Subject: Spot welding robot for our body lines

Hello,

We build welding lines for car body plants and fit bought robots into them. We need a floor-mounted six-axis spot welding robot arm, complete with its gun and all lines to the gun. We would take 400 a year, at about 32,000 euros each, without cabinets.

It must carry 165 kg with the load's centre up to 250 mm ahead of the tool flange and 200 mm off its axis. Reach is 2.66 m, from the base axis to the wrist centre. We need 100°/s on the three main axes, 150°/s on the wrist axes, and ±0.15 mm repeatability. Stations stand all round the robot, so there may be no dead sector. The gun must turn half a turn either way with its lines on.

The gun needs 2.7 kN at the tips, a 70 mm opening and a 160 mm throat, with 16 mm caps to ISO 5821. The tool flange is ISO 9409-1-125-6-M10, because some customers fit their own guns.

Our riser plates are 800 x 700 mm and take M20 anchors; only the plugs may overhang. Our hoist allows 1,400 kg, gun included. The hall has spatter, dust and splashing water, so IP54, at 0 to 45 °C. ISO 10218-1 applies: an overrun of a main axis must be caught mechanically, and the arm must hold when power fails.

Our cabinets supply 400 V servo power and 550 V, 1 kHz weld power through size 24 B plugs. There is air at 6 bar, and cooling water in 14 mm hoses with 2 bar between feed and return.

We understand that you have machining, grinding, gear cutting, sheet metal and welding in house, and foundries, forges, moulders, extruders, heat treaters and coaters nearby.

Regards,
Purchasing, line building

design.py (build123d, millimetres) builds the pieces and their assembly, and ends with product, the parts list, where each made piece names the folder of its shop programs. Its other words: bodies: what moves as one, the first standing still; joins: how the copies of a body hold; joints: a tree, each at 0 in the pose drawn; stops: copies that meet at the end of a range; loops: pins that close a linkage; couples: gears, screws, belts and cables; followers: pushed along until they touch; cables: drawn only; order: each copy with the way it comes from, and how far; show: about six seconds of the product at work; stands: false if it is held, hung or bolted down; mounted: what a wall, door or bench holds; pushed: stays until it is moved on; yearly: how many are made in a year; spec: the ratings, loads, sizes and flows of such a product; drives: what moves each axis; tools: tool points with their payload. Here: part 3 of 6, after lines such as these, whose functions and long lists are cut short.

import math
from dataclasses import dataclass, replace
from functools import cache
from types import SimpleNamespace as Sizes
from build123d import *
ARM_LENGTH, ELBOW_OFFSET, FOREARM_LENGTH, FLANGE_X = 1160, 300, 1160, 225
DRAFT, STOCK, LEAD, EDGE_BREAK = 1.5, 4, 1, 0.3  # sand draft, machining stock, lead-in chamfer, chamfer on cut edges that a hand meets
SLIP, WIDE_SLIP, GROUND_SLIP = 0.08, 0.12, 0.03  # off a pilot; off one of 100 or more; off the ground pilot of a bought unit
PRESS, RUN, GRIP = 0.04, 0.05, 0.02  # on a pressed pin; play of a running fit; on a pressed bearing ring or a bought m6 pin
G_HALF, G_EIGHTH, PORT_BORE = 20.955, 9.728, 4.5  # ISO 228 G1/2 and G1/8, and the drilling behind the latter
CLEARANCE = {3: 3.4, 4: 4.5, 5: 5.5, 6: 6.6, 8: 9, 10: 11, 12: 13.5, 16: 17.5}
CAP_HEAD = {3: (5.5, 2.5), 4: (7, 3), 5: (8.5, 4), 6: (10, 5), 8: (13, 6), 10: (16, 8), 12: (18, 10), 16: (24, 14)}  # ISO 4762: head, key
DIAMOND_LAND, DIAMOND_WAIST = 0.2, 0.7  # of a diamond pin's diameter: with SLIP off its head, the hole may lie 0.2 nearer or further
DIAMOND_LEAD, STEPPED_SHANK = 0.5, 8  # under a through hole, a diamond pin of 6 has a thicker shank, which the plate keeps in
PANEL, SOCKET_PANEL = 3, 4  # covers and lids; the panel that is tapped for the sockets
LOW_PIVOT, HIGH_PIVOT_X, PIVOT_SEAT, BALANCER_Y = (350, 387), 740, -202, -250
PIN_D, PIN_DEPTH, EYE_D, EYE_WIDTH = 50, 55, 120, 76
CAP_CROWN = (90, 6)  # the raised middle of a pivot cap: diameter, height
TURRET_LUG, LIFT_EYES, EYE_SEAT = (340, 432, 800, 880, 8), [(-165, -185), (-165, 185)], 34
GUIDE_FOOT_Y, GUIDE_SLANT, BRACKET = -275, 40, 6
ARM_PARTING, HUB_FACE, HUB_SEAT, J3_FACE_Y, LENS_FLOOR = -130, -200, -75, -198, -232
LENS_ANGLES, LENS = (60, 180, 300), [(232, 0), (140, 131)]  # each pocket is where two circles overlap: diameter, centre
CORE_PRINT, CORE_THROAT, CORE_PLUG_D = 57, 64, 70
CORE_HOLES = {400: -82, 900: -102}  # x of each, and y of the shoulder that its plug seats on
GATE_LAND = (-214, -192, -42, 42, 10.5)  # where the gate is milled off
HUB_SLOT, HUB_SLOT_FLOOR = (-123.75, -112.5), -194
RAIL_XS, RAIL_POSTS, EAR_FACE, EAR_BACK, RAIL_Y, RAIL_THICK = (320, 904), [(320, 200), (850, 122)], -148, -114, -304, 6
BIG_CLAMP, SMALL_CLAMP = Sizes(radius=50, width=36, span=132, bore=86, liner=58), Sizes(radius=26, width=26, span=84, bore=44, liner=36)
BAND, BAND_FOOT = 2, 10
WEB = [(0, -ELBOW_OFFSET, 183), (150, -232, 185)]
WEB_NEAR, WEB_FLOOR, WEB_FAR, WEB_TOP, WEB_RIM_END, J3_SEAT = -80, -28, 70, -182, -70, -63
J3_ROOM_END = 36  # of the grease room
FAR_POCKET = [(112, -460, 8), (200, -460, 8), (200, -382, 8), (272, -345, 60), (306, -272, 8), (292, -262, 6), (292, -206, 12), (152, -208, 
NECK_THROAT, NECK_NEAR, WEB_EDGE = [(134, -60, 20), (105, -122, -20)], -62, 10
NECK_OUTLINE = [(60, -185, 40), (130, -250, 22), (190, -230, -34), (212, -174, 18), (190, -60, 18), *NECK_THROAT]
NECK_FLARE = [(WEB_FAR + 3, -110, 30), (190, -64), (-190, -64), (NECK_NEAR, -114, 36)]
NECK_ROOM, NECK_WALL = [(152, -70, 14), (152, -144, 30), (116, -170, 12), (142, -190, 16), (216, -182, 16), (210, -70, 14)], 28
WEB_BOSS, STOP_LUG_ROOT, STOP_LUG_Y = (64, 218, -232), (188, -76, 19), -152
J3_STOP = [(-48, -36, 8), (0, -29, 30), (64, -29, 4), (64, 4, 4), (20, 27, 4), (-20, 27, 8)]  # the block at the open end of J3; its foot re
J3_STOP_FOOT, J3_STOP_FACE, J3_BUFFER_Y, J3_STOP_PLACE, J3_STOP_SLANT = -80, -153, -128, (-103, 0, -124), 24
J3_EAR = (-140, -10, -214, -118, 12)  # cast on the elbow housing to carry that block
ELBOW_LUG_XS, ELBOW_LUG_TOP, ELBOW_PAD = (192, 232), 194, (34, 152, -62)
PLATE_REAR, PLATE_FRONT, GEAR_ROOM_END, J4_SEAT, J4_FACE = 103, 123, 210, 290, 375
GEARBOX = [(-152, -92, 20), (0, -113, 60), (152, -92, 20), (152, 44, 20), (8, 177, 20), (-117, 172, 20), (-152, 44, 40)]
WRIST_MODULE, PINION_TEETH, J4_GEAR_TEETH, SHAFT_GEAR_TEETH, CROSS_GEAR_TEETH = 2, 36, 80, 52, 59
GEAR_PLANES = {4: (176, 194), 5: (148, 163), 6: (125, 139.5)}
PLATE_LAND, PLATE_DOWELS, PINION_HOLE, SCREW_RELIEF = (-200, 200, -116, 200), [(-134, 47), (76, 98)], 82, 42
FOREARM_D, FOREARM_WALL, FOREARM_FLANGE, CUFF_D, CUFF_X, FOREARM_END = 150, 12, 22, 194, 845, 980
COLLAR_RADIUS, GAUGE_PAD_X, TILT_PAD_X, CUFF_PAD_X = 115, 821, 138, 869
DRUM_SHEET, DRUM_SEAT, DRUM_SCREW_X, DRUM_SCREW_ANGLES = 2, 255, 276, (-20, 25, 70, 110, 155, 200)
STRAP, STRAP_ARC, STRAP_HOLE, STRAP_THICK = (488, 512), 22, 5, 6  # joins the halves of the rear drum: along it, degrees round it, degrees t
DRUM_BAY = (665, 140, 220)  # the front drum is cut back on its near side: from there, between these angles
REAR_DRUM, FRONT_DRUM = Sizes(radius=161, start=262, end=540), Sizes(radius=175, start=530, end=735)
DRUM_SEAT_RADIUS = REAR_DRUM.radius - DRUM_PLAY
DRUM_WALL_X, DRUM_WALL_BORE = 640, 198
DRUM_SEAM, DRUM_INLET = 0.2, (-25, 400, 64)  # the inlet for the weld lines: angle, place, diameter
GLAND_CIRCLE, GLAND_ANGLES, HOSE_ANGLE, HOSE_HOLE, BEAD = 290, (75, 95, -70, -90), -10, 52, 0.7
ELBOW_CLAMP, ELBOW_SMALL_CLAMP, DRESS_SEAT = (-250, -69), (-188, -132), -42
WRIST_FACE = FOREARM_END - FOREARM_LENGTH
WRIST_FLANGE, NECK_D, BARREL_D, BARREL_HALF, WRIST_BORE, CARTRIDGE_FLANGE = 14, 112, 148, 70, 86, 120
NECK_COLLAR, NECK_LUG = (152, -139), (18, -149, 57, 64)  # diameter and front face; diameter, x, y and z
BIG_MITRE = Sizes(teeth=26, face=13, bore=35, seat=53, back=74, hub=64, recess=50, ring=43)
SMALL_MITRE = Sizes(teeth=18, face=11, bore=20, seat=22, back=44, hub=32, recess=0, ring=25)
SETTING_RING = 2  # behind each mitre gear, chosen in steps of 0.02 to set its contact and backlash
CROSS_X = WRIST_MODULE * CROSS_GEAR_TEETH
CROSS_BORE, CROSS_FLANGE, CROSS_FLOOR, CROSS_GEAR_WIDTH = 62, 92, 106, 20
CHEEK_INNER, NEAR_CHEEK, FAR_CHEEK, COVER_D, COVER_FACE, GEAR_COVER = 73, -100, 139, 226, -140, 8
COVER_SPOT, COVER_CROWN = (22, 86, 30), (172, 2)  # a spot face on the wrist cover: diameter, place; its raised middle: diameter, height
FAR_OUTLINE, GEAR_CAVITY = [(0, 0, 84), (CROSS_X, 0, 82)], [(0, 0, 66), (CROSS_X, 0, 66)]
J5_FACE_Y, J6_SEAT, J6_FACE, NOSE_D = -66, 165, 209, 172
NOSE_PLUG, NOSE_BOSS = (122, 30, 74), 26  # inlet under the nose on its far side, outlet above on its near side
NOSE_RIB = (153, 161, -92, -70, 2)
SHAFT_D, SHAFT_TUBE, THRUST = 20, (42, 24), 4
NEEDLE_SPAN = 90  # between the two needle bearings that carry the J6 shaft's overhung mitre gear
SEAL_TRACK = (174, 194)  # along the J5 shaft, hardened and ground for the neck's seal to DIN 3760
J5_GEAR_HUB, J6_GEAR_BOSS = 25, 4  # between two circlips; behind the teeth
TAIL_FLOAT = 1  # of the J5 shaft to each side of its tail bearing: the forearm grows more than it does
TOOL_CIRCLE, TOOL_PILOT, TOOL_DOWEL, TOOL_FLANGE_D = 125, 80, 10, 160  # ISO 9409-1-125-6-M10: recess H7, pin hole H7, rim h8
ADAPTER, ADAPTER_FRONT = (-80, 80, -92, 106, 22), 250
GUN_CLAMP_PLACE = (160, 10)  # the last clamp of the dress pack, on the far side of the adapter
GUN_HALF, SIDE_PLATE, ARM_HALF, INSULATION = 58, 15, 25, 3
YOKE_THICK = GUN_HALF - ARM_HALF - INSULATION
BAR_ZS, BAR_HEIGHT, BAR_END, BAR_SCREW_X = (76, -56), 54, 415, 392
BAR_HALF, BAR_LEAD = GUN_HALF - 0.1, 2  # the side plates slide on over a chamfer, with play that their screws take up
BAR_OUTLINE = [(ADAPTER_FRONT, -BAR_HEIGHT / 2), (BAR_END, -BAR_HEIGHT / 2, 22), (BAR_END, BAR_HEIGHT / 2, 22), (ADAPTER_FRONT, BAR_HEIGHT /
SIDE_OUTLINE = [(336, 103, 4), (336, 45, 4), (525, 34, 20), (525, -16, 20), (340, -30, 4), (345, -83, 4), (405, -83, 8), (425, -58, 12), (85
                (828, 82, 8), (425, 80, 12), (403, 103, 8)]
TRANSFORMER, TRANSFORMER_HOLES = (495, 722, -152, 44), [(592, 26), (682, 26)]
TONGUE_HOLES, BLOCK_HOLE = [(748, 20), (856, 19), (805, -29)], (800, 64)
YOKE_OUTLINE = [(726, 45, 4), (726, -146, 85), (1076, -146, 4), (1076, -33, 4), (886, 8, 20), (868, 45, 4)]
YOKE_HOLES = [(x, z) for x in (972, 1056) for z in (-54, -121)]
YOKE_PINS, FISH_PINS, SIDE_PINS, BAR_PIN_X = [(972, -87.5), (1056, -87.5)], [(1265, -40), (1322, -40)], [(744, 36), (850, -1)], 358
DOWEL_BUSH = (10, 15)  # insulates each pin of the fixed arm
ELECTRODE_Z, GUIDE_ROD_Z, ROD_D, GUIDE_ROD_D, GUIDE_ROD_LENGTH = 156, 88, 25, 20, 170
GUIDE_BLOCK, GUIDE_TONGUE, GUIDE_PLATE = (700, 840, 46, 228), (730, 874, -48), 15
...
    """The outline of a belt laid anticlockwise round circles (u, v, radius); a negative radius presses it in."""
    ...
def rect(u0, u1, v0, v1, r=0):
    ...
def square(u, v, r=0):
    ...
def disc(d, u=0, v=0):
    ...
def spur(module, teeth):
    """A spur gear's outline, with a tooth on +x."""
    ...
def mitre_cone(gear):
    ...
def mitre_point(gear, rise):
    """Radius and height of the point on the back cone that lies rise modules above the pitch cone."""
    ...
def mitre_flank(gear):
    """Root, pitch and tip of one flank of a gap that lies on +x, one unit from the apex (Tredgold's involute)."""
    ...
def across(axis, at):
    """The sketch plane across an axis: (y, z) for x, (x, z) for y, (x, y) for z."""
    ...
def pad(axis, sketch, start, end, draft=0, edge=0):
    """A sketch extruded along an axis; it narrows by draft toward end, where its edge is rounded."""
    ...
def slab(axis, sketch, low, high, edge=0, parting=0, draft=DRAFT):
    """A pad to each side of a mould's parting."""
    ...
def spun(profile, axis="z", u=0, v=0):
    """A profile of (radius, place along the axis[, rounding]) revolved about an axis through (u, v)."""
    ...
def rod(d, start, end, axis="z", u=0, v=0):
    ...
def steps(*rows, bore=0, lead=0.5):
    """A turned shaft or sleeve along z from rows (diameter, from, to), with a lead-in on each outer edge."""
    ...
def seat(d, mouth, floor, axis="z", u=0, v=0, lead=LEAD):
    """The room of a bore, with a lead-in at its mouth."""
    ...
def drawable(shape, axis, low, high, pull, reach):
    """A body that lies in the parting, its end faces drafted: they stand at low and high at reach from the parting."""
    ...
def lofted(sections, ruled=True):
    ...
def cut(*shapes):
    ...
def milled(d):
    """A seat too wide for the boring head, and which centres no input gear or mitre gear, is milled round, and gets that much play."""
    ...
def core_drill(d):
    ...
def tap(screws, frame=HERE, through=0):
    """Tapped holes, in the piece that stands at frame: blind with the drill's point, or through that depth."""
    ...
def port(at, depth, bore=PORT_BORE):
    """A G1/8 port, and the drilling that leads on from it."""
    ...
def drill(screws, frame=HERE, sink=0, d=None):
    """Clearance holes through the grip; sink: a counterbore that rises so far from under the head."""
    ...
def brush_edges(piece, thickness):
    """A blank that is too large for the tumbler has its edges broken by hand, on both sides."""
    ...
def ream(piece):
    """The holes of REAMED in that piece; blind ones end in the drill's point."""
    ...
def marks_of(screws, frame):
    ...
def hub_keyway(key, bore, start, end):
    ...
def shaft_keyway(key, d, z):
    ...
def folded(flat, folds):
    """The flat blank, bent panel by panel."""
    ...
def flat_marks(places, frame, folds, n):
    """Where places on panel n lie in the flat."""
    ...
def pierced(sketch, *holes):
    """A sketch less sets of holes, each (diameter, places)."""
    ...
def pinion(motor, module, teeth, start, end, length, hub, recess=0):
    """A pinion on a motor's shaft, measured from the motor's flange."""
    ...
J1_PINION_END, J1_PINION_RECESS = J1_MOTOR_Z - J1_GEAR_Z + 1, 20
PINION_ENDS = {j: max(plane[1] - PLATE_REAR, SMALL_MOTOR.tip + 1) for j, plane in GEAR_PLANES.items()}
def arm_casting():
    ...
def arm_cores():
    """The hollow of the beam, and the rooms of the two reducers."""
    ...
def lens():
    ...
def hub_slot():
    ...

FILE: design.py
def make_lower_arm():
    with BuildPart() as arm:
        add(arm_casting())
        cut(*arm_cores())
        cut(rod(404, HUB_SEAT, -60, "y"), pad("y", rect(*GATE_LAND), ARM_PARTING - 4, -60))
        cut(seat(milled(REDUCERS[2].body), HUB_SEAT, -103, "y"), seat(milled(REDUCERS[3].carrier), J3_FACE_Y + STOCK, J3_FACE_Y, "y", ARM_LENGTH))
        cut(rod(70, PIVOT_SEAT, PIVOT_SEAT - 10, "y", HIGH_PIVOT_X), seat(PIN_D, PIVOT_SEAT, -140, "y", HIGH_PIVOT_X))
        cut(*(facing("+y", x) * steps((CORE_THROAT, -115, y), (CORE_PLUG_D, y, -60), lead=0) for x, y in CORE_HOLES.items()))
        cut(*(pad("y", Pos(ARM_LENGTH, 0) * turn(a) * lens(), LENS_FLOOR, -260) for a in LENS_ANGLES))
        cut(*(rod(34, EAR_FACE, EAR_FACE - 10, "y", *at) for at in RAIL_POSTS), ARM.inverse() * BUMPER_STUD.places[0] * rod(40, 0, 20))
        cut(*(ARM.inverse() * at * rod(22, 0, 10) for at in GREASE_PLUGS["arm"] + GREASE_PLUGS["arm head"]), *(ARM.inverse() * at * rod(EYE_SEAT, 0, 10) for at in ARM_EYES.places))
        cut(pad("y", hub_slot(), HUB_SLOT_FLOOR, HUB_FACE - 1))
        drill(CASE_SCREWS[2], ARM, sink=30)
        drill(CARRIER_SCREWS[3], ARM)
        drill(POST_SCREWS, ARM, sink=10)
        tap(PLUG_HOLES["arm"], ARM, through=18)
        tap(PLUG_HOLES["arm head"], ARM, through=30)
        tap(ARM_SPARE, ARM, through=18)
        tap(BUMPER_STUD, ARM)
        tap(ARM_EYES, ARM)
        ream("Lower arm")
    return arm.part


def make_pivot_pin():
    """Measured from the middle of the balancer's eye."""
    face, half, (groove, clip, _) = BALANCER_Y - PIVOT_SEAT, PIVOT_BEARING[2] / 2, PIN_CLIP
    with BuildPart() as pin:
        add(steps((PIN_D + 2 * PRESS, face - PIN_DEPTH, face), (58, face, -half), (PIN_D, -half, half), (groove, half, half + clip + 0.15), (PIN_D, half + clip + 0.15, half + 8), lead=LEAD))
    return pin.part


def make_pivot_cap():
    face, rim = EYE_WIDTH / 2, EYE_WIDTH / 2 + CAP_SCREWS.grip
    with BuildPart() as cap:
        add(steps((PIVOT_BEARING[1] - 0.1, PIVOT_BEARING[2] / 2, face), (EYE_D + 4, face, rim), (CAP_CROWN[0], rim, rim + CAP_CROWN[1]), lead=LEAD))
        cut(rod(72, 0, face - 4))
        drill(CAP_SCREWS)
    return cap.part


# ---------------------------------------------------------------- elbow
@cache
def elbow_casting():
    with BuildPart() as casting:
        add(slab("y", elbow_web(), WEB_NEAR, WEB_FAR + 3, WEB_EDGE))
        cut(pad("y", belt([(-40, -ELBOW_OFFSET + 40, 196), (150, -232, 162), (60, -60, 120)]), WEB_NEAR - 5, WEB_FLOOR, 5, 10))
        cut(pad("y", rect(-220, WEB_RIM_END, -500, -300), WEB_NEAR - 5, WEB_FLOOR, 5))
        add(pad("y", disc(REDUCERS[3].rim + 6, 0, -ELBOW_OFFSET), -20, J3_SEAT - 3, DRAFT))
        add(elbow_neck())
        add(pad("y", stop_lug(), 0, STOP_LUG_Y, DRAFT, 3))
        add(pad("y", disc(*WEB_BOSS), WEB_FLOOR + 2, WEB_FLOOR - 4, 10))
        cut(pad("y", outline(FAR_POCKET), WEB_FAR + 5, 1, 2, 2))
        add(slab("y", belt([(-178, -192, 22), (-200, -228, 22), (-130, -250, 50)]), DRESS_SEAT - 2, 3, 2))
        sections = [across("x", x) * outline([(y * f, z * f, r) for y, z, r in GEARBOX]) for x, f in ((110, 1), (150, 1), (232, 0.94))]
        add(drawable(lofted(sections), "x", PLATE_FRONT - 3, GEAR_ROOM_END + 14, "y", 152))
        barrel = spun([(0, 150), (95, 150), (146, 215, 30), (146, 246, 6), (REAR_DRUM.radius + 3, 260), (REAR_DRUM.radius + 3, 310), (0, 310)], "x")
        add(drawable(barrel, "x", 155, J4_SEAT + 3, "y", 165))
        for x in ELBOW_LUG_XS:
            add(slab("y", rect(x - 14, x + 14, 130, ELBOW_LUG_TOP, 5), -22, 14, 4))
        add(pad("y", disc(*ELBOW_PAD), -120, -155, 5, 1))
        add(slab("y", rect(*J3_EAR), DRESS_SEAT - 2, 3, 2))
    return casting.part


def stop_lug():
    """Meets the J3 bumper, and braces the gear case on the neck."""
    foot = -ARM_PARTING * math.tan(math.radians(DRAFT)) - 8
    return belt([STOP_LUG_ROOT, *side_view(J3_STRIKE, (17, foot, 8), (-14, foot, 8))])


def stop_seat():
    """The milled land under the J3 stop block."""
    return outline(side_view(J3_STOP_AT, (-100, -46, 11), (0, -30, 30), (90, -30, 11), (90, 40, 11), (-100, 40, 11)))


def make_j3_stop_block():
    with BuildPart() as block:
        add(pad("y", outline(J3_STOP), DRESS_SEAT, J3_STOP_FACE))
        cut(pad("y", rect(-60, 0, -40, 40), J3_STOP_FOOT, J3_STOP_FACE))
        drill(J3_STOP_SCREWS, FORE * J3_STOP_AT)
        tap(J3_BUFFER_STUD, FORE * J3_STOP_AT)
        ream("J3 stop block")
    return block.part


def elbow_web():
    """Round the J3 reducer, forward in a sweep, and back under the drum."""
    return belt([*WEB, (317, WEB_TOP - 15, 15), (258, WEB_TOP + 10, -10), (228, -110, 20), *NECK_THROAT])


def elbow_neck():
    with BuildPart() as neck:
        add(slab("y", belt(NECK_OUTLINE), -130, 130))
        add(pad("x", outline([(NECK_NEAR, -ELBOW_OFFSET), (WEB_FAR + 3, -ELBOW_OFFSET), *NECK_FLARE]), 0, J4_SEAT), mode=Mode.INTERSECT)
        fillet([face.edges().sort_by(Axis.X)[0] for face in neck.faces().filter_by(Plane.XZ)], WEB_EDGE)
    return neck.part


def elbow_cores():
    """The gear room with the J4 reducer's and the neck's, and the J3 reducer's."""
    room = belt([(*WRIST_MOTORS[5], 46), (0, 0, 88), (*WRIST_MOTORS[6], 46), (45, 55, 32), (*WRIST_MOTORS[4], 45)])
    front = spun([(0, 200), (87, 200), (REDUCERS[4].body / 2 - STOCK, 232), (REDUCERS[4].body / 2 - STOCK, 330), (0, 330)], "x")
    neck = slab("y", outline(NECK_ROOM), NECK_NEAR + NECK_WALL, WEB_FAR + 3 - NECK_WALL, WEB_EDGE)
    reducer = spun([(0, -100), (REDUCERS[3].body / 2 - 3, -100), (REDUCERS[3].body / 2 - 3, -43), (141, -38), (141, J3_ROOM_END, 6), (53, J3_ROOM_END), (53, 110), (0, 110)], "y", 0, -ELBOW_OFFSET)
    return [pad("x", room, 85, GEAR_ROOM_END) + front + neck, reducer]


def make_elbow_housing():
    j3 = ("y", 0, -ELBOW_OFFSET)
    with BuildPart() as housing:
        add(elbow_casting())
        cut(*elbow_cores())
        cut(pad("x", rect(*PLATE_LAND), PLATE_FRONT, 100), rod(340, J4_SEAT, 320, "x"), pad("y", far_land(), WEB_FAR, WEB_FAR + 4))
        cut(spun([(DRUM_SEAT_RADIUS, DRUM_SEAT), (175, DRUM_SEAT), (175, 300), (DRUM_SEAT_RADIUS, 300)], "x"))
        cut(rod(REDUCERS[3].rim + 10, J3_SEAT, -100, *j3), pad("y", dress_land(), DRESS_SEAT, -50), pad("y", stop_seat(), DRESS_SEAT, -50))
        cut(seat(REDUCERS[3].body, J3_SEAT, -42, *j3), seat(BIG_MOTOR.pilot, WEB_FAR, 30, *j3), seat(milled(REDUCERS[4].body), J4_SEAT, J4_SEAT - 23, "x"))
        drill(CASE_SCREWS[3], FORE, sink=20)
        tap(PLUG_HOLES["elbow"], FORE, through=36)
        for screws in (MOTOR_SCREWS[3], CASE_SCREWS[4], PLATE_SCREWS, DRESS_SCREWS, JUNCTION_SCREWS, DRUM_SCREWS, J3_STOP_SCREWS, ELBOW_EYE, ELBOW_SPARE):
            tap(screws, FORE)
        ream("Elbow housing")
    return housing.part


def far_land():
    """The far face is milled for the J3 motor and the junction plate."""
    return rect(-220, 360, -520, WEB_TOP + 4)


def dress_land():
    return belt([(-178, -192, 27), (-230, -150, 27), (-240, -200, 27), (-200, -228, 27)])


def make_motor_plate():
    with BuildPart() as plate:
        add(pad("x", outline(GEARBOX), PLATE_REAR, PLATE_FRONT))
        for at in WRIST_MOTORS.values():
            cut(seat(milled(SMALL_MOTOR.pilot), PLATE_REAR, PLATE_REAR + 6, "x", *at, lead=0.5), rod(PINION_HOLE, PLATE_REAR, PLATE_FRONT, "x", *at))
        cut(rod(SCREW_RELIEF, PLATE_FRONT, PLATE_FRONT - 11 - J6_GEAR_BOSS, "x"), *(rod(MOTOR_PLATE_DOWELS.d, PLATE_REAR, PLATE_FRONT, "x", *at) for at in PLATE_DOWELS))
        drill(PLATE_SCREWS, FORE, sink=10)
        for screws in (MOTOR_SCREWS[4], MOTOR_SCREWS[5], MOTOR_SCREWS[6], PLUG_HOLES["motor plate"]):
            tap(screws, FORE, through=PLATE_FRONT - PLATE_REAR)
    return plate.part


def wrist_pinion(joint):
    start, end = (x - PLATE_REAR for x in GEAR_PLANES[joint])
    return pinion(SMALL_MOTOR, WRIST_MODULE, PINION_TEETH, start, end, PINION_ENDS[joint], 38)


def make_j4_pinion():
    return wrist_pinion(4)


def make_j5_pinion():
    return wrist_pinion(5)


def make_j6_pinion():
    return wrist_pinion(6)


def gear_width(joint):
    return GEAR_PLANES[joint][1] - GEAR_PLANES[joint][0]


def make_j4_gear():
    with BuildPart() as gear:
        extrude(spur(WRIST_MODULE, J4_GEAR_TEETH), gear_width(4))
        cut(seat(J4_GEAR_BORE, 0, gear_width(4), lead=0.5))
        drill(J4_GEAR_SCREWS, GEAR_AT[4])
    return gear.part


def keyed_gear(teeth, start, end, length, bore, hub, back=0):
    with BuildPart() as gear:
        add(rod(hub, back, length))
        add(pad("z", spur(WRIST_MODULE, teeth), start, end))
        cut(seat(bore, length, back, lead=0.5), seat(bore, back, length, lead=0.5))
        hub_keyway(SHAFT_KEY, bore, back, length)
    return gear.part


def make_j5_gear():
    return keyed_gear(SHAFT_GEAR_TEETH, 0, gear_width(5), J5_GEAR_HUB, BIG_MITRE.bore, 56)


def make_j6_gear():
    return keyed_gear(SHAFT_GEAR_TEETH, 0, gear_width(6), gear_width(6), SHAFT_D, 36, -J6_GEAR_BOSS)


def make_cross_gear():
    return keyed_gear(CROSS_GEAR_TEETH, 2, CROSS_GEAR_WIDTH, CROSS_GEAR_WIDTH, SHAFT_D, 28)


# ---------------------------------------------------------------- forearm
@cache
def forearm_casting():
    tube, cuff, rim = FOREARM_D / 2, CUFF_D / 2, REDUCERS[4].carrier / 2
    with BuildPart() as casting:
        add(drawable(spun([(0, 350), (tube, 350), (tube, CUFF_X - 12, 10), (cuff, CUFF_X, 8), (cuff, 995), (0, 995)]), "z", J4_FACE - 8, FOREARM_END + 3, "x", cuff))
        add(drawable(rod(2 * rim, 350, 420), "z", J4_FACE - 7, J4_FACE + FOREARM_FLANGE + 2, "x", rim))
        add(drawable(spun([(0, 590), (tube - 2, 590), (COLLAR_RADIUS, DRUM_WALL_X - 18, 4), (COLLAR_RADIUS, 660), (0, 660)]), "z", 595, DRUM_WALL_X + 3, "x", COLLAR_RADIUS))
        add(pad("x", rect(-32, 32, GAUGE_PAD_X - 22, CUFF_X + 6, 6), 10 - tube, -tube - 7, 5, 2))
        add(pad("x", disc(26, 0, CUFF_PAD_X), 6 - cuff, -cuff - 0.5, 10))
    return casting.part


def forearm_cores():
    room, mouth = FOREARM_D / 2 - FOREARM_WALL, CARTRIDGE_FLANGE / 2 - STOCK
    return [spun([(0, 320), (room - 5, 320), (room - 5, 400), (room, 420), (room, CUFF_X, 10), (room + 16, CUFF_X + 16, 10), (room + 16, 930, 10), (mouth, 950), (mouth, 1030), (0, 1030)])]


def make_forearm():
    pilot, flange = (REDUCERS[4].recess[0] - WIDE_SLIP) / 2, J4_FACE + FOREARM_FLANGE
    with BuildPart() as forearm:
        add(forearm_casting())
        cut(*forearm_cores())
        cut(spun([(0, 350), (120, 350), (120, J4_FACE), (pilot, J4_FACE), (pilot, J4_FACE - 5 + LEAD), (pilot - LEAD, J4_FACE - 5), (0, J4_FACE - 5)]), rod(220, FOREARM_END, 1005))
        cut(steps((240, flange, flange + 8), bore=FOREARM_D + 8, lead=0), steps((240, DRUM_WALL_X, DRUM_WALL_X + 10), bore=DRUM_WALL_BORE - 0.5, lead=0))
        cut(seat(CARTRIDGE_FLANGE, FOREARM_END, 940))
        tap(CARRIER_SCREWS[4], ALONG, through=FOREARM_FLANGE)
        tap(WRIST_SCREWS, ALONG)
        tap(WALL_SCREWS, ALONG)
        tap(CUFF_SPARES, ALONG)
        ream("Forearm")
    return forearm.part


TUBE_KEYS = (BIG_MITRE.back - TUBE_KEY.slot / 2, FOREARM_LENGTH - GEAR_PLANES[5][0] - J5_GEAR_HUB / 2)
SHAFT_KEYS = (SMALL_MITRE.seat + 10, SHAFT_END - 9.2)
CROSS_KEYS = (SHAFT_KEYS[0], CROSS_FLOOR + CROSS_GEAR_WIDTH / 2)


def end_screw(z, way=1, d=8, length=20, gap=0):
    """The screw and large washer that hold a gear on the shaft that ends at z."""
    return Screws(d, length, gap + (3 if d == 8 else 4), [up(z) * (HERE if way > 0 else OVER)])


SHAFT_SCREWS = [end_screw(SMALL_MITRE.seat, -1), end_screw(SHAFT_END)]
CROSS_SHAFT_SCREWS = [end_screw(SMALL_MITRE.seat + 1, -1, gap=1), end_screw(CROSS_FLOOR + CROSS_GEAR_WIDTH - 1, gap=1)]
INPUT_FLOOR = BIG_MOTOR.tip + 11
ROTOR_SCREWS = {1: end_screw(BIG_MOTOR.tip, 1, 12, 35, J1_PINION_END - J1_PINION_RECESS - BIG_MOTOR.tip),
                **{j: end_screw(BIG_MOTOR.tip, 1, 12, 35, INPUT_FLOOR - BIG_MOTOR.tip - 4) for j in (2, 3)},
                **{j: end_screw(SMALL_MOTOR.tip, 1, 8, 55 if j == 4 else 20, end - SMALL_MOTOR.tip) for j, end in PINION_ENDS.items()}}


def make_j5_shaft():
    d, (groove, clip, _), start = BIG_MITRE.bore, GEAR_CLIP, SMALL_MITRE.back + THRUST
    front, rear, gear = BIG_MITRE.back + NECK_BEARING[2], FOREARM_LENGTH - GEAR_PLANES[4][0] - TAIL_BEARING[2] - TAIL_FLOAT, FOREARM_LENGTH - GEAR_PLANES[5][0]
    slot, hub = clip + 0.1, gear - J5_GEAR_HUB
    with BuildPart() as shaft:
        add(steps((d, start, BIG_MITRE.seat - slot), (groove, BIG_MITRE.seat - slot, BIG_MITRE.seat), (d, BIG_MITRE.seat, front), (NECK_SEAL[0], front, SEAL_TRACK[1]),
                  (SHAFT_TUBE[0], SEAL_TRACK[1], rear), (d, rear, hub - slot), (groove, hub - slot, hub), (d, hub, gear), (groove, gear, gear + slot), (d, gear + slot, TUBE_END), bore=SHAFT_TUBE[1]))
        cut(seat(NEEDLE_BEARING[1] - GRIP, start, start + NEEDLE_SPAN + NEEDLE_BEARING[2] + 1, lead=0.5), seat(NEEDLE_BEARING[1] - GRIP, TUBE_END, TUBE_END - NEEDLE_BEARING[2] - 1, lead=0.5))
        for z in TUBE_KEYS:
            shaft_keyway(TUBE_KEY, d, z)
    return shaft.part


def make_j6_shaft():
    with BuildPart() as shaft:
        add(rod(SHAFT_D, SMALL_MITRE.seat, SHAFT_END))
        for z, screws in zip(SHAFT_KEYS, SHAFT_SCREWS):
            shaft_keyway(SHAFT_KEY, SHAFT_D, z)
            tap(screws)
    return shaft.part


# ---------------------------------------------------------------- wrist
@cache
def wrist_casting():
    neck, collar, front, (lug, lug_x, lug_y, lug_z) = NECK_D / 2, NECK_COLLAR[0] / 2, NECK_COLLAR[1], NECK_LUG
    with BuildPart() as casting:
        add(drawable(rod(BARREL_D, -90, 90, "y"), "y", -BARREL_HALF - 3, BARREL_HALF + 3, "z", BARREL_D / 2))
        add(spun([(0, -170), (collar, -170), (collar, front, 4), (neck, front + 4, 10), (neck, -10), (0, -10)], "x"))
        for side in (-1, 1):
            add(slab("z", disc(lug, lug_x, side * lug_y), -lug_z, lug_z, 2))
        add(drawable(rod(CUFF_D, -200, -150, "x"), "x", WRIST_FACE - 3, WRIST_FACE + WRIST_FLANGE + 2, "z", CUFF_D / 2))
    return casting.part


def wrist_cores():
    room = WRIST_BORE / 2
    return [spun([(0, -110), (room - 3, -110), (room - 3, -50), (room + 1, -46), (room + 1, 30), (CROSS_BORE / 2 - 3, 45), (CROSS_BORE / 2 - 3, 110), (0, 110)], "y")
            + spun([(0, -220), (room - 3, -220), (room - 3, -72), (room + 2, -66), (room + 2, -24), (30, -10), (0, -10)], "x")]


def make_wrist_body():
    flange = WRIST_FACE + WRIST_FLANGE
    with BuildPart() as body:
        add(wrist_casting())
        cut(*wrist_cores())
        cut(rod(200, WRIST_FACE, -200, "x"), rod(160, BARREL_HALF, 90, "y"), rod(160, -BARREL_HALF, -90, "y"), spun([(72, flange), (100, flange), (100, flange + 8), (72, flange + 8)], "x"))
        cut(seat(WRIST_BORE, WRIST_FACE, -66, "x"), seat(REDUCERS[5].carrier, -BARREL_HALF, J5_FACE_Y, "y"), rod(WRIST_BORE, -80, -44, "y"), seat(CROSS_BORE, BARREL_HALF, 36, "y"))
        drill(WRIST_SCREWS, WRIST)
        for screws in (NECK_SCREWS, CARRIER_SCREWS[5], TRUNNION_SCREWS):
            tap(screws, WRIST)
        ream("Wrist body")
    return body.part


def make_neck_cartridge():
    end = NECK_SCREWS.grip - WRIST_FACE
    with BuildPart() as cartridge:
        add(steps((WRIST_BORE - SLIP, BIG_MITRE.back, -WRIST_FACE), (CARTRIDGE_FLANGE - WIDE_SLIP, -WRIST_FACE, end), bore=56, lead=LEAD))
        cut(seat(NECK_BEARING[1] - GRIP, BIG_MITRE.back, BIG_MITRE.back + NECK_BEARING[2], lead=0.5), seat(NECK_SEAL[1], end, end - NECK_SEAL[2] - 1, lead=0.5))
        drill(NECK_SCREWS, SHAFTS_AT)
    return cartridge.part


def mitre_profile(gear):
    (tip_r, tip_h), (low_r, low_h), small = mitre_point(gear, 1), mitre_point(gear, -1.9), 1 - gear.face / mitre_cone(gear)
    bore, back = gear.bore / 2, gear.back - SETTING_RING
    front = [(gear.recess / 2, gear.seat), (gear.recess / 2, low_h * small), (low_r * small, low_h * small)] if gear.recess else [((low_r + low_h) * small - gear.seat, gear.seat)]
    return [(bore, gear.seat), *front, (tip_r * small, tip_h * small), (tip_r, tip_h), (low_r, low_h), (gear.hub / 2, low_h), (gear.hub / 2, back), (bore + 0.5, back), (bore, back - 0.5)]


def mitre_gear(gear):
    flank = mitre_flank(gear)
    gap = lofted([across("z", h) * joined([tuple(Vector(u * h, side * v * h) for u, v in flank[::-side]) for side in (-1, 1)]) for h in (12, mitre_point(gear, -1.6)[1])])
    with BuildPart() as wheel:
        add(spun(mitre_profile(gear)))
        cut(*(turn(360 * (k + 0.5) / gear.teeth) * gap for k in range(gear.teeth)))
        hub_keyway(SHAFT_KEY, gear.bore, gear.seat, gear.back)
    return wheel.part


def make_j5_mitre_gear():
    return mitre_gear(BIG_MITRE)


def make_j6_mitre_gear():
    return mitre_gear(SMALL_MITRE)


def make_cross_shaft():
    inner, outer = SMALL_MITRE.back + CROSS_BEARING[2], CROSS_FLOOR - CROSS_BEARING[2]
    with BuildPart() as shaft:
        add(steps((SHAFT_D, SMALL_MITRE.seat + 1, inner), (24, inner, outer), (SHAFT_D, outer, CROSS_FLOOR + CROSS_GEAR_WIDTH - 1)))
        for z, screws in zip(CROSS_KEYS, CROSS_SHAFT_SCREWS):
            shaft_keyway(SHAFT_KEY, SHAFT_D, z)
            tap(screws)
    return shaft.part


def bearing_cartridge(flange, face, screws, frame):
    start, (_, od, wide) = SMALL_MITRE.back + 1, CROSS_BEARING
    with BuildPart() as cartridge:
        add(steps((CROSS_BORE - SLIP, start, face), (flange, face, CROSS_FLOOR), bore=33))
        cut(seat(od - GRIP, start, SMALL_MITRE.back + wide, lead=0.5), seat(od - GRIP, CROSS_FLOOR, CROSS_FLOOR - wide, lead=0.5))
        drill(screws, frame, sink=20)
    return cartridge.part


def make_trunnion():
    return bearing_cartridge(CHEEK_BEARING[0], BARREL_HALF, TRUNNION_SCREWS, WRIST * facing("+y"))


def make_cross_cartridge():
    return bearing_cartridge(CROSS_FLANGE, CROSS_FLOOR - 9, CROSS_SCREWS, HAND * facing("+y", CROSS_X))


@cache
def tilt_casting():
    near_plan = [(-130, NEAR_CHEEK - 5), (116, NEAR_CHEEK - 5, 10), (156, -80, 4), (156, -CHEEK_INNER + 1), (-130, -CHEEK_INNER + 1)]
    far_plan = [(-100, CHEEK_INNER - 1), (J6_SEAT - 1, CHEEK_INNER - 1), (J6_SEAT - 1, 88), (220, 88), (220, FAR_CHEEK + 5), (-100, FAR_CHEEK + 5)]
    bridge = [(77, 0, 30), (103, -60, 20), (135, -76, 20), (152, -76, 4), (155, 0), (152, 76, 4), (135, 76, 20), (103, 60, 20)]
    with BuildPart() as casting:
        for side, plan in ((belt([(0, 0, COVER_D / 2), (100, 0, 80)]), near_plan), (belt(FAR_OUTLINE), far_plan)):
            add([pad("y", side, -150, 150) & half for half in slab("z", outline(plan), -120, 120)])
        add(pad("y", outline(bridge), -79, 79))
        add(slab("z", rect(TILT_PAD_X - 12, TILT_PAD_X + 12, NEAR_CHEEK - 4, -78, 3), -48, 48))
        add(slab("z", rect(*NOSE_RIB), -60, 60))
        add([pad("z", disc(NOSE_BOSS + 4, NOSE_PLUG[0], -side * NOSE_PLUG[1]), 0, side * (NOSE_PLUG[2] + 2), DRAFT) for side in (-1, 1)])
        add(drawable(spun([(0, 100), (45, 100), (NOSE_D / 2, 146, 8), (NOSE_D / 2, 180), (0, 180)], "x"), "x", 105, J6_SEAT + 3, "z", NOSE_D / 2))
    return casting.part


def tilt_cores():
    """The gear rooms behind the nose and in the far cheek, and the seat of the J5 reducer."""
    nose = spun([(0, 112), (40, 112), (REDUCERS[6].body / 2 - 3, 146), (REDUCERS[6].body / 2 - 3, 205), (0, 205)], "x")
    rooms = nose + rod(CROSS_BORE - 6, -66, 110, "y", CROSS_X) + rod(CROSS_BORE + 4, -36, 42, "y", CROSS_X) + pad("y", belt(GEAR_CAVITY), CROSS_FLOOR + 2, FAR_CHEEK + 34)
    return [rooms + rod(BIG_SEAL[1] - 6, 45, 110, "y"), rod(REDUCERS[5].body - 6, -135, -45, "y")]

def make_tilt_housing():
    with BuildPart() as housing:
        add(tilt_casting())
        cut(*tilt_cores())
        add(pad("y", square(500, 300), NEAR_CHEEK, FAR_CHEEK), mode=Mode.INTERSECT)
        cut(rod(NOSE_D + 2, J6_SEAT, 180, "x"), pad("y", belt([(x, z, r - 1) for x, z, r in GEAR_CAVITY]), CROSS_FLOOR, FAR_CHEEK))
        cut(seat(REDUCERS[5].body, NEAR_CHEEK, -70, "y"), seat(REDUCERS[6].body, J6_SEAT, J6_SEAT - 12, "x"))
        cut(seat(CHEEK_RING.land, CROSS_FLOOR, CHEEK_RING.y, "y", lead=0.5), rod(CHEEK_BORE, CHEEK_SEAT, CHEEK_RING.y, "y"), rod(BIG_SEAL[1], 70, 90, "y"))
        cut(rod(CHEEK_RING.groove, CHEEK_RING.y, CHEEK_RING.y + CHEEK_RING.slot, "y"))
        cut(*(HAND.inverse() * at * steps((core_drill(14), -NOSE_PLUG[2], 0), (NOSE_BOSS + 2, 0, 5), lead=0) for at in GREASE_PLUGS["nose"]))
        cut(rod(CROSS_FLANGE + 2, CROSS_FLOOR, CROSS_FLOOR - 9, "y", CROSS_X), seat(CROSS_BORE, CROSS_FLOOR - 9, 40, "y", CROSS_X, lead=0.5))
        for screws in (CASE_SCREWS[5], CASE_SCREWS[6], COVER_SCREWS, GEAR_COVER_SCREWS, GUARD_SCREWS, CROSS_SCREWS, PLUG_HOLES["nose"]):
            tap(screws, HAND)
        ream("Tilt housing")
    return housing.part


def make_wrist_cover():
    rim, room, high = COVER_D / 2, REDUCERS[5].rim / 2 + 0.1, NEAR_CHEEK - COVER_FACE
    crown, brim = COVER_CROWN[0] / 2, high - COVER_CROWN[1]
    with BuildPart() as cover:
        add(spun([(room + LEAD, 0), (rim, 0), (rim, high - 10), (rim - 8, brim), (crown, brim), (crown - 6, high), (0, high), (0, high - 10), (room - 4, high - 10), (room, high - 14), (room, LEAD)]))
        drill(COVER_SCREWS, COVER_AT, sink=20)
        tap(PLUG_HOLES["wrist cover"], COVER_AT, through=10)
        cut(rod(COVER_SPOT[0], high, brim - 1, "z", *COVER_SPOT[1:]))
    return cover.part


def make_gear_cover():
    with BuildPart() as cover:
        extrude(belt(FAR_OUTLINE), GEAR_COVER)
        drill(GEAR_COVER_SCREWS, GEAR_COVER_AT, sink=8)
        drill(GUARD_SCREWS, GEAR_COVER_AT)
        tap(PLUG_HOLES["gear cover"], GEAR_COVER_AT, through=GEAR_COVER)
        cut(rod(9, GEAR_COVER, GEAR_COVER - 2, "z", *marks_of(GUARD_TAPS, GEAR_COVER_AT)[0]))  # room for the tip of a clamp screw
    return cover.part


def make_tool_flange():
    at = HAND * facing("+x")
    with BuildPart() as flange:
        add(steps((REDUCERS[6].recess[0] - SLIP, J6_FACE - 3, J6_FACE), (TOOL_FLANGE_D, J6_FACE, FLANGE_X)))
        cut(seat(TOOL_PILOT, FLANGE_X, FLANGE_X - 7, lead=0.5), rod(TOOL_DOWEL, J6_FACE, FLANGE_X, "z", TOOL_CIRCLE / 2))
        drill(CARRIER_SCREWS[6], at, sink=10)
        tap(TOOL_SCREWS, at, through=FLANGE_X - J6_FACE)
        ream("Tool flange")
    return flange.part


# ---------------------------------------------------------------- dress pack
BAND_SCREWS = Screws(6, 8, BAND, [p for clamps, size in ((BIG_CLAMPS, BIG_CLAMP), (SMALL_CLAMPS, SMALL_CLAMP)) for at in clamps for p in pair(at, size.span)], BLACK)


def clamp_screws(big=(), small=()):
    return replace(BAND_SCREWS, places=[p for clamps, size in ((big, BIG_CLAMP), (small, SMALL_CLAMP)) for at in clamps for p in pair(at, size.span)])


def band_place(clamp):
    return Pos(-clamp.span / 2 - BAND_FOOT, 0)


def band_flat(clamp):
    length = band_folds(clamp).end(3)
    return pierced(rect(0, length, -clamp.width / 2, clamp.width / 2, 3), (7.5, [(BAND_FOOT, 0), (length - BAND_FOOT, 0)]))


def make_sleeve_band():
    return folded(band_flat(BIG_CLAMP), band_folds(BIG_CLAMP))


def make_harness_band():
    return folded(band_flat(SMALL_CLAMP), band_folds(SMALL_CLAMP))


def band_liner(clamp):
    with BuildPart() as liner:
        add(steps((2 * clamp.radius, -clamp.liner / 2, clamp.liner / 2), bore=clamp.bore, lead=0))
    return liner.part


def make_clamp_liner():
    return band_liner(BIG_CLAMP)


def make_harness_liner():
    return band_liner(SMALL_CLAMP)


def guide_flat():
    f = GUIDE_FOLDS
    front = [(0, -64, 12), (f.start(1) + 4, -64), (f.start(1) + 70, -185, 8), (f.end(1) - 115, -185, 8), (f.end(1) - 95, -125, 8), (f.end(1) - 30, -125, 8), (f.end(1) - 6, -96), (f.end(2) - 50, -96, 8), (f.end(2) - 6, -20, 8), (f.end(2) - 6, 58), (f.end(3), 58, 6)]
    rear = [(f.end(3), 112, 6), (f.end(1) - 60, 112), (f.end(1) - 110, 150, 8), (f.start(1) + 30, 150, 8), (f.start(1) + 4, 64), (0, 64, 12)]
    return pierced(outline(front + rear), (CLEARANCE[8], flat_marks(GUIDE_SCREWS.places, GUIDE_AT, f, 0)))


def make_cable_guide():
    with BuildPart() as guide:
        add(folded(guide_flat(), GUIDE_FOLDS))
        brush_edges(guide, BRACKET)
        tap(clamp_screws([RISER_CLAMP]), GUIDE_AT, through=BRACKET)
    return guide.part


def stay_flat():
    f = STAY_FOLDS
    points = [(0, 96, 4), (f.start(1) + 26, 96), (f.end(1) - 35, 46, 8), (f.end(1), 88, 8), (f.start(1) + 48, 194, 8), (0, 194, 4)]
    return pierced(outline(points), (CLEARANCE[8], flat_marks(STAY_SCREWS.places, STAY_AT, f, 0)))


def make_clamp_stay():
    with BuildPart() as stay:
        add(folded(stay_flat(), STAY_FOLDS))
        tap(clamp_screws([TURRET_CLAMP], SMALL_CLAMPS[4:]), STAY_AT, through=BRACKET)
    return stay.part


RAIL_TAPS, DRESS_TAPS, GUARD_TAPS = clamp_screws(BIG_CLAMPS[2:4], SMALL_CLAMPS[:2]), clamp_screws(BIG_CLAMPS[4:], SMALL_CLAMPS[2:3]), clamp_screws((), SMALL_CLAMPS[3:4])


def rail_flat():
    low, high = RAIL_XS
    points = [(low - 30, -20, 8), (low + 80, -20, 8), (low + 100, 6, 8), (high - 120, 6, 8), (high - 100, -20, 8), (high + 26, -20, 8), (high + 26, 180, 8), (high - 24, 180, 8),
              (high - 74, 150, 8), (high - 74, 84, 10), (low + 22, 84, 10), (low + 22, 216, 8), (low - 22, 216, 8), (low - 30, 84, 8)]
    return pierced(outline(points), (CLEARANCE[10], marks_of(RAIL_SCREWS, RAIL_AT)))


def make_dress_rail():
    with BuildPart() as rail:
        add(pad("z", rail_flat(), 0, RAIL_THICK))
        tap(RAIL_TAPS, RAIL_AT, through=RAIL_THICK)
    return rail.part


def make_rail_post():
    at = RAIL_SCREWS.places[0]
    with BuildPart() as post:
        add(steps((30, RAIL_Y - EAR_FACE, 0), lead=LEAD))
        for screws in (RAIL_SCREWS, POST_SCREWS):
            tap(replace(screws, places=screws.places[:1]), at)
    return post.part


def dress_flat():
    points = [(-332, -98, 8), (-250, -104, 10), (-214, -250, 12), (-184, -244, 12), (-160, -186, 10), (-134, -150, 8), (-134, -112, 8), (-168, -40, 8), (-332, -40, 8)]
    return pierced(outline(points), (CLEARANCE[10], marks_of(DRESS_SCREWS, DRESS_AT)))


def make_elbow_bracket():
    with BuildPart() as bracket:
        add(pad("z", dress_flat(), 0, RAIL_THICK))
        tap(DRESS_TAPS, DRESS_AT, through=RAIL_THICK)
    return bracket.part


def guard_flat():
    points = [(36, -104, 10), (130, -114, 10), (200, -92, 10), (200, 60, 10), (110, 112, 10), (36, 92, 10)]
    return pierced(outline(points), (CLEARANCE[6], marks_of(GUARD_SCREWS, GUARD_AT)))


def make_hose_guard():
    with BuildPart() as guard:
        add(pad("z", guard_flat(), 0, RAIL_THICK))
        tap(GUARD_TAPS, GUARD_AT, through=RAIL_THICK)
    return guard.part


def junction_flat():
    f = JUNCTION_FOLDS
    points = [(0, -278, 4), (f.end(1), -278, 8), (f.end(1), -104, 8), (f.end(1) - 50, -104, 8), (f.start(1) + 30, -192), (0, -192, 4)]
    return pierced(outline(points), (CLEARANCE[8], flat_marks(JUNCTION_SCREWS.places, JUNCTION_AT, f, 0)), (20.5, flat_marks(JUNCTIONS_AT, JUNCTION_AT, f, 1)))


def make_junction_plate():
    with BuildPart() as plate:
        add(folded(junction_flat(), JUNCTION_FOLDS))
        tap(JUNCTION_EARTH, JUNCTION_AT, through=BRACKET)
    return plate.part


def drum_shell(drum, start, arc, thickness=DRUM_SHEET):
    """A rolled sheet, from that angle through that arc, less the seam."""
    with BuildPart() as shell:
        revolve(turn(start + DRUM_SEAM / 2) * (Plane.XZ * rect(drum.radius, drum.radius + thickness, drum.start, drum.end)), Axis.Z, arc - DRUM_SEAM)
    return shell.part


DRUM_STRAP = Sizes(radius=REAR_DRUM.radius - STRAP_THICK, start=STRAP[0], end=STRAP[1])


def drum_half(start):
    """With both halves off and the front drum slid forward, the loop of lines lies open."""
    with BuildPart() as drum:
        add(drum_shell(REAR_DRUM, start, 180))
        brush_edges(drum, DRUM_SHEET)
        cut(*(ALONG.inverse() * at * rod(CLEARANCE[6], -1, 4) for at in DRUM_SCREWS.places + STRAP_SCREWS.at(*STRAPS_AT).places + LOOP_CLAMPS[:1]))
        cut(turn(DRUM_INLET[0]) * rod(DRUM_INLET[2], 100, 200, "x", 0, DRUM_INLET[1]))
    return drum.part


def make_rear_drum():
    return drum_half(-90)


def make_drum_cover():
    return drum_half(90)


def make_drum_strap():
    with BuildPart() as strap:
        add(drum_shell(DRUM_STRAP, -STRAP_ARC / 2, STRAP_ARC, STRAP_THICK))
        tap(STRAP_SCREWS, through=STRAP_THICK + 1)
    return strap.part


def make_front_drum():
    start, first, last = DRUM_BAY
    rim = [(r, r * math.tan(math.radians(last - first) / 2)) for r in (100, 200)]
    with BuildPart() as drum:
        add(drum_shell(FRONT_DRUM, -90, 360))
        cut(pad("z", outline([(-r, side * half) for side in (1, -1) for r, half in rim[::side]]), start, FRONT_DRUM.end))
        brush_edges(drum, DRUM_SHEET)
        cut(ALONG.inverse() * LOOP_CLAMPS[1] * rod(CLEARANCE[6], -1, 4))
    return drum.part


GLANDS_AT = circle_of(ALONG * up(DRUM_WALL_X + PANEL), GLAND_CIRCLE, GLAND_ANGLES)


def make_drum_wall():
    with BuildPart() as wall:
        extrude(pierced(disc(2 * FRONT_DRUM.radius - 0.2), (DRUM_WALL_BORE, [(0, 0)]), (CLEARANCE[6], marks_of(WALL_SCREWS, ALONG)),
                        (20.5, [polar(GLAND_CIRCLE / 2, a) for a in GLAND_ANGLES]), (HOSE_HOLE, [polar(GLAND_CIRCLE / 2, HOSE_ANGLE)])), PANEL)
    return wall.part


# ---------------------------------------------------------------- gun
def near(screws):
    return replace(screws, places=screws.places[:len(screws.places) // 2])


def make_gun_adapter():
    with BuildPart() as adapter:
        add(pad("x", rect(*ADAPTER), FLANGE_X, ADAPTER_FRONT))
        add(facing("+x") * steps((TOOL_PILOT - SLIP, FLANGE_X - 5, FLANGE_X + 2)))
        cut(rod(TOOL_DOWEL, FLANGE_X, ADAPTER_FRONT, "x", TOOL_CIRCLE / 2))
        drill(TOOL_SCREWS, HAND, sink=15)
        tap(BAR_SCREWS.at(*BARS_AT), HAND, through=ADAPTER_FRONT - FLANGE_X)
        tap(GUN_STAY_SCREWS, HAND)
        ream("Gun adapter")
    return adapter.part


def gun_stay_flat():
    y, z = GUN_CLAMP_PLACE
    half = [(18, 30, 6), (y - 45, 30, 10), (y - 20, 54, 6), (y + 18, 54, 6)]
    return pierced(outline([(u, z + side * v, r) for side in (-1, 1) for u, v, r in half[::-side]]), (CLEARANCE[8], marks_of(GUN_STAY_SCREWS, GUN_STAY_AT)))


def make_gun_stay():
    """Its clamp drags the wrist hose round with J6, so that no plug or fitting of the gun takes the pull."""
    with BuildPart() as stay:
        add(pad("z", gun_stay_flat(), 0, RAIL_THICK))
        tap(clamp_screws((), [GUN_CLAMP]), GUN_STAY_AT, through=RAIL_THICK)
    return stay.part


def make_gun_bar():
    with BuildPart() as bar:
        add(pad("y", outline(BAR_OUTLINE), -BAR_HALF, BAR_HALF))
        chamfer(bar.faces().filter_by(Axis.Y).edges(), BAR_LEAD)
        drill(BAR_SCREWS, sink=115)
        tap(replace(SIDE_SCREWS, places=SIDE_SCREWS.places[::2]), BARS_AT[0])
        ream("Gun bar")
    return bar.part


def side_flat():
    return pierced(outline(SIDE_OUTLINE), (CLEARANCE[16], [(BAR_SCREW_X, z) for z in BAR_ZS]), (CLEARANCE[12], [*TRANSFORMER_HOLES, *TONGUE_HOLES, BLOCK_HOLE]))


def make_side_plate():
    with BuildPart() as plate:
        add(pad("z", side_flat(), 0, SIDE_PLATE))
        for screws in (VALVE_SCREWS, MANIFOLD_SCREWS, GUN_EARTH):
            tap(screws, HAND * facing("-y", y=GUN_HALF + SIDE_PLATE), through=SIDE_PLATE)
        ream("Side plate")
    return plate.part


YOKE_BUSH, CONDUCTOR_BUSH = (12, 18, 32), (8, 11.5, 22)  # screw, sleeve, collar


def make_yoke_plate():
    with BuildPart() as plate:
        add(pad("z", pierced(outline(YOKE_OUTLINE), (CLEARANCE[12], TONGUE_HOLES), (YOKE_BUSH[1], YOKE_HOLES)), 0, YOKE_THICK))
        ream("Yoke plate")
    return plate.part


def make_arm_insulator():
    with BuildPart() as plate:
        extrude(pierced(rect(FIXED_ARM[0][0] - 3, 1076, -143, -33, 3), (CLEARANCE[12], YOKE_HOLES), (CLEARANCE[10], YOKE_PINS)), INSULATION)
    return plate.part


def insulating_bush(sizes, length):
    screw, sleeve, collar = sizes
    with BuildPart() as bush:
        add(steps((sleeve - 0.1, -length, 0), (collar, 0, INSULATION), bore=screw + 0.5))
    return bush.part


def make_arm_bush():
    return insulating_bush(YOKE_BUSH, YOKE_THICK - 1)


def make_dowel_bush():
    with BuildPart() as bush:
        add(steps((DOWEL_BUSH[1] + PRESS, 0, YOKE_THICK), bore=DOWEL_BUSH[0] + RUN))
    return bush.part


def make_conductor_bush():
    return insulating_bush(CONDUCTOR_BUSH, CONDUCTOR[1] - CONDUCTOR[0] - 1)


def tongue_outline(rear, top):
    _, front, bottom = GUIDE_TONGUE
    return outline([(rear, bottom), (front, bottom, TONGUE_CORNER), (front, top), (rear, top)])


def make_guide_block():
    rear, front, low, high = GUIDE_BLOCK
    with BuildPart() as block:
        add(pad("y", rect(rear, front, low, high), -GUN_HALF, GUN_HALF))
        add(pad("y", tongue_outline(GUIDE_TONGUE[0], low), -ARM_HALF - INSULATION, ARM_HALF + INSULATION))
        cut(seat(CYLINDER_PILOT, rear, rear + 14, "x", 0, ELECTRODE_Z))
        for (d, od, long), z in ((ROD_BUSH, ELECTRODE_Z), (GUIDE_BUSH, GUIDE_ROD_Z)):
            cut(rod(d + 2, rear, front, "x", 0, z), seat(od, front, front - long, "x", 0, z))
        drill(CYLINDER_SCREWS, HAND, sink=100)
        tap(near(TONGUE_SCREWS), HAND, through=2 * (ARM_HALF + INSULATION))
        tap(BLOCK_SCREWS, HAND)
        tap(GUIDE_PLATE_SCREWS, HAND)
    return block.part


def rod_collars():
    return [disc(d + 15, 0, z) for d, z in ((ROD_D, ELECTRODE_Z), (GUIDE_ROD_D, GUIDE_ROD_Z))]


def make_guide_plate():
    at, front = HAND * facing("+x", GUIDE_BLOCK[1]), GUIDE_PLATE + GUIDE_COLLAR
    with BuildPart() as plate:
        extrude(rect(*GUIDE_FACE), GUIDE_PLATE)
        add([pad("z", collar, 0, front) for collar in rod_collars()])
        cut(rod(ROD_D + 1, 0, front, "z", 0, ELECTRODE_Z), rod(GUIDE_ROD_D + 1, 0, front, "z", 0, GUIDE_ROD_Z))
        drill(GUIDE_PLATE_SCREWS, at)
    return plate.part


def make_guide_rod():
    with BuildPart() as guide:
        add(rod(GUIDE_ROD_D, -GUIDE_ROD_LENGTH, 0))
        tap(replace(ROD_SCREWS, places=[HERE]))
    return guide.part


def make_crosshead():
    rear, front = CROSSHEAD
    with BuildPart() as head:
        add(pad("x", rect(*HEAD_FACE), rear, front))
        drill(ROD_SCREWS, HAND, sink=14)
        tap(CONDUCTOR_SCREWS, HAND, through=front - rear)
    return head.part


def make_head_insulator():
    with BuildPart() as plate:
        extrude(pierced(rect(*HEAD_FACE), (CLEARANCE[8], marks_of(CONDUCTOR_SCREWS, HAND * facing("+x")))), INSULATION)
    return plate.part


SHUNT_SCREWS = [washered(8, 25, SHUNT_LUG, pair(HAND * facing("+x", x, 0, z), 28)) for x, z in ((CONDUCTOR[1], 56), (760, -84))]


def make_conductor():
    rear, front = CONDUCTOR
    with BuildPart() as conductor:
        add(pad("x", rect(*CONDUCTOR_FACE), rear, front))
        cut(seat(HOLDER_D, front, front - 3, "x", 0, ELECTRODE_Z, lead=0.5))
        drill(CONDUCTOR_SCREWS, HAND, d=CONDUCTOR_BUSH[1])
        drill(HOLDER_SCREW, HAND, sink=14)
        tap(SHUNT_SCREWS[0], HAND, through=front - rear)
    return conductor.part


def shank_socket():
    """The taper that holds a shank, down from its mouth."""
    d, deep = SHANK_SPIGOT[0], SHANK_SPIGOT[1] + 2
    return spun([(0, 0), (d / 2, 0), (d / 2 - deep / 20, -deep), (0, -deep)])


def make_electrode_holder():
    inlet, outlet = HOLDER_PORTS
    with BuildPart() as holder:
        add(steps((HOLDER_D - SLIP, CONDUCTOR[1] - 3, HOLDER_END)))
        cut(up(HOLDER_END) * shank_socket(), steps((TUBE_SEAT, inlet - 4, outlet - 6), (WATER_WAY, outlet - 6, HOLDER_END), lead=0))
        tap(HOLDER_SCREW, ELECTRODE)
        for at in WATER_PORTS[0].places:
            cut(ELECTRODE.inverse() * at * rod(18, 0, 3))
            port(ELECTRODE.inverse() * at, HOLDER_D / 2 - 2)
    return holder.part


def make_electrode_shank():
    """Its taper seals and holds in the holder; a wedge behind its collar drives it out."""
    (d, long), cap = SHANK_SPIGOT, SHANK_LENGTH
    with BuildPart() as shank:
        add(spun([(WATER_WAY / 2, -long), ((d + PRESS) / 2 - long / 20, -long), ((d + PRESS) / 2 + 3 / 20, 3), (11, 3), (11, cap - 14), (8, cap - 8), (8, cap - 2),
                  (6.1, cap - 2), (5.6, cap + 8), (WATER_WAY / 2, cap + 8)]))  # ISO 5821 taper, 12 at the cap's mouth, 1:10
    return shank.part


def water_tube(root):
    """Leads the water to the floor of the cap; measured from the holder's mouth."""
    with BuildPart() as tube:
        add(steps((WATER_TUBE[0], -root, TUBE_REACH), bore=WATER_TUBE[1], lead=0))
    return tube.part


def make_long_water_tube():
    return water_tube(TUBE_ROOTS[0])


def make_short_water_tube():
    return water_tube(TUBE_ROOTS[1])


def make_tip_block():
    wide, deep, high = TIP_SIZE
    axis = ELECTRODE_Z - POST_TOP
    with BuildPart() as block:
        extrude(square(wide, deep, 4), high)
        add(steps((STEM[0] - SLIP, -STEM[1], 1)))
        fillet([e for e in block.edges().filter_by(GeomType.CIRCLE).filter_by_position(Axis.Z, 0, 0) if e.radius > 10], STEM_ROOT)
        cut(facing("-x", -wide / 2, 0, axis) * shank_socket(), rod(13, -wide / 2, 4, "x", 0, axis))
        for at, bore in zip(WATER_PORTS[1].places, (TUBE_SEAT, PORT_BORE)):
            port(TIP_AT.inverse() * at, deep / 2, bore)
    return block.part


def make_electrode_post():
    with BuildPart() as post:
        add(pad("y", outline(POST), -ARM_HALF, ARM_HALF))
        cut(seat(STEM[0], POST_TOP, POST_TOP - STEM[1] - 2, "z", TIP_X + TIP_SIZE[0] / 2, lead=STEM_ROOT), pad("y", rect(1200, 1320, SLIT[1], 120), -SLIT[0] / 2, SLIT[0] / 2))
        drill(PINCH_SCREWS, HAND)
        tap(PINCH_SCREWS, HAND, through=ARM_HALF)
        tap(near(FISH_SCREWS), HAND, through=2 * ARM_HALF)
    return post.part


def make_fish_plate():
    with BuildPart() as plate:
        extrude(pierced(rect(*FISH_PLATE), (FISH_HOLE, FISH_HOLES)), FISH_THICK)
        ream("Fish plate")
    return plate.part


def make_fixed_arm():
    with BuildPart() as arm:
        add(pad("y", outline(FIXED_ARM), -ARM_HALF, ARM_HALF))
        for screws in (YOKE_SCREWS, FISH_SCREWS):
            tap(near(screws), HAND, through=2 * ARM_HALF)
        tap(BUS_SCREWS, HAND)
        tap(CLIP_STUD, HAND)
        ream("Fixed arm")
    return arm.part


def make_bus_bar():
    with BuildPart() as bar:
        add(pad("y", outline(BUS_BAR), -BUS_HALF, BUS_HALF))
        drill(TERMINAL_SCREWS, HAND)
        drill(BUS_SCREWS, HAND, sink=16)
    return bar.part


# ---------------------------------------------------------------- standard parts
def hexagon(flats):
    return outline([polar(flats / math.sqrt(3), 60 * k) for k in range(6)])

@cache
def make_screw(d, length):
    head, key = CAP_HEAD[d]
    with BuildPart() as screw:
        add(spun([(0, -length), (d / 2 - 0.5, -length), (d / 2, 0.5 - length), (d / 2, 0), (head / 2, 0), (head / 2, 0.9 * d), (0.44 * head, d), (0, d)]))
        cut(pad("z", hexagon(key), 0.45 * d, d))
    return screw.part


@cache
def make_ring(bore, outside, width, edge=0):
    a, b = bore / 2, outside / 2
    if not edge:
        return spun([(a, 0), (b, 0), (b, width), (a, width)])
    return spun([(a, edge), (a + edge, 0), (b - edge, 0), (b, edge), (b, width - edge), (b - edge, width), (a + edge, width), (a, width - edge)])


@cache
def make_nut(d, flats, height):
    with BuildPart() as nut:
        extrude(hexagon(flats), height)
        add(spun([(d / 2, 0), (flats / 2, 0), (0.6 * flats, 0.06 * flats), (0.6 * flats, height - 0.06 * flats), (flats / 2, height), (d / 2, height)]), mode=Mode.INTERSECT)
    return nut.part


def make_pin(d, start, end):
    return steps((d, start, end), lead=d / 10)


def make_diamond_pin(d, length, hole):
    """A round shank, r6 for its H7 hole, and a head that bears on two narrow lands along y."""
    head, waist, shank = d - SLIP, DIAMOND_WAIST * d / 2, (hole + GRIP) / 2
    tip = head / 2 / (1 - DIAMOND_LAND / DIAMOND_WAIST)
    with BuildPart() as pin:
        add(steps((head, 0, length), lead=DIAMOND_LEAD))
        add(pad("z", outline([(waist, 0), (0, tip), (-waist, 0), (0, -tip)]), 0, length), mode=Mode.INTERSECT)
        add(spun([(0, 0), (shank - DIAMOND_LEAD, 0), (shank, DIAMOND_LEAD), (shank, length / 2), (0, length / 2)]))
    return pin.part


def make_key(key):
    with BuildPart() as piece:
        with BuildSketch():
            if key.slot > key.long:
                Rectangle(key.b, key.long)
            else:
                SlotOverall(key.long, key.b, rotation=90)
        extrude(amount=key.h)
    return piece.part


def make_circlip(groove, thickness, width, gap=5):
    with BuildPart() as clip:
        extrude(pierced(disc(groove + 2 * width), (groove, [(0, 0)])), thickness)
        cut(pad("z", rect(-groove, 0, -gap / 2, gap / 2), 0, thickness))
    return clip.part


def make_race(sizes, outer):
    """One ring of a rolling bearing; the outer one carries the balls, a band that runs in the track of the inner one."""
    bore, outside, width = sizes
    split, track = bore + 0.32 * (outside - bore), 0.1 * (outside - bore)
    with BuildPart() as ring:
        if outer:
            add(make_ring(split + 0.1, outside, width, 0.4))
            add(steps((split + 1, 0.3 * width + 0.05, 0.7 * width - 0.05), bore=split - track + 0.1, lead=0))
        else:
            add(make_ring(bore, split, width, 0.4))
            cut(steps((split + 1, 0.3 * width, 0.7 * width), bore=split - track, lead=0))
    return ring.part
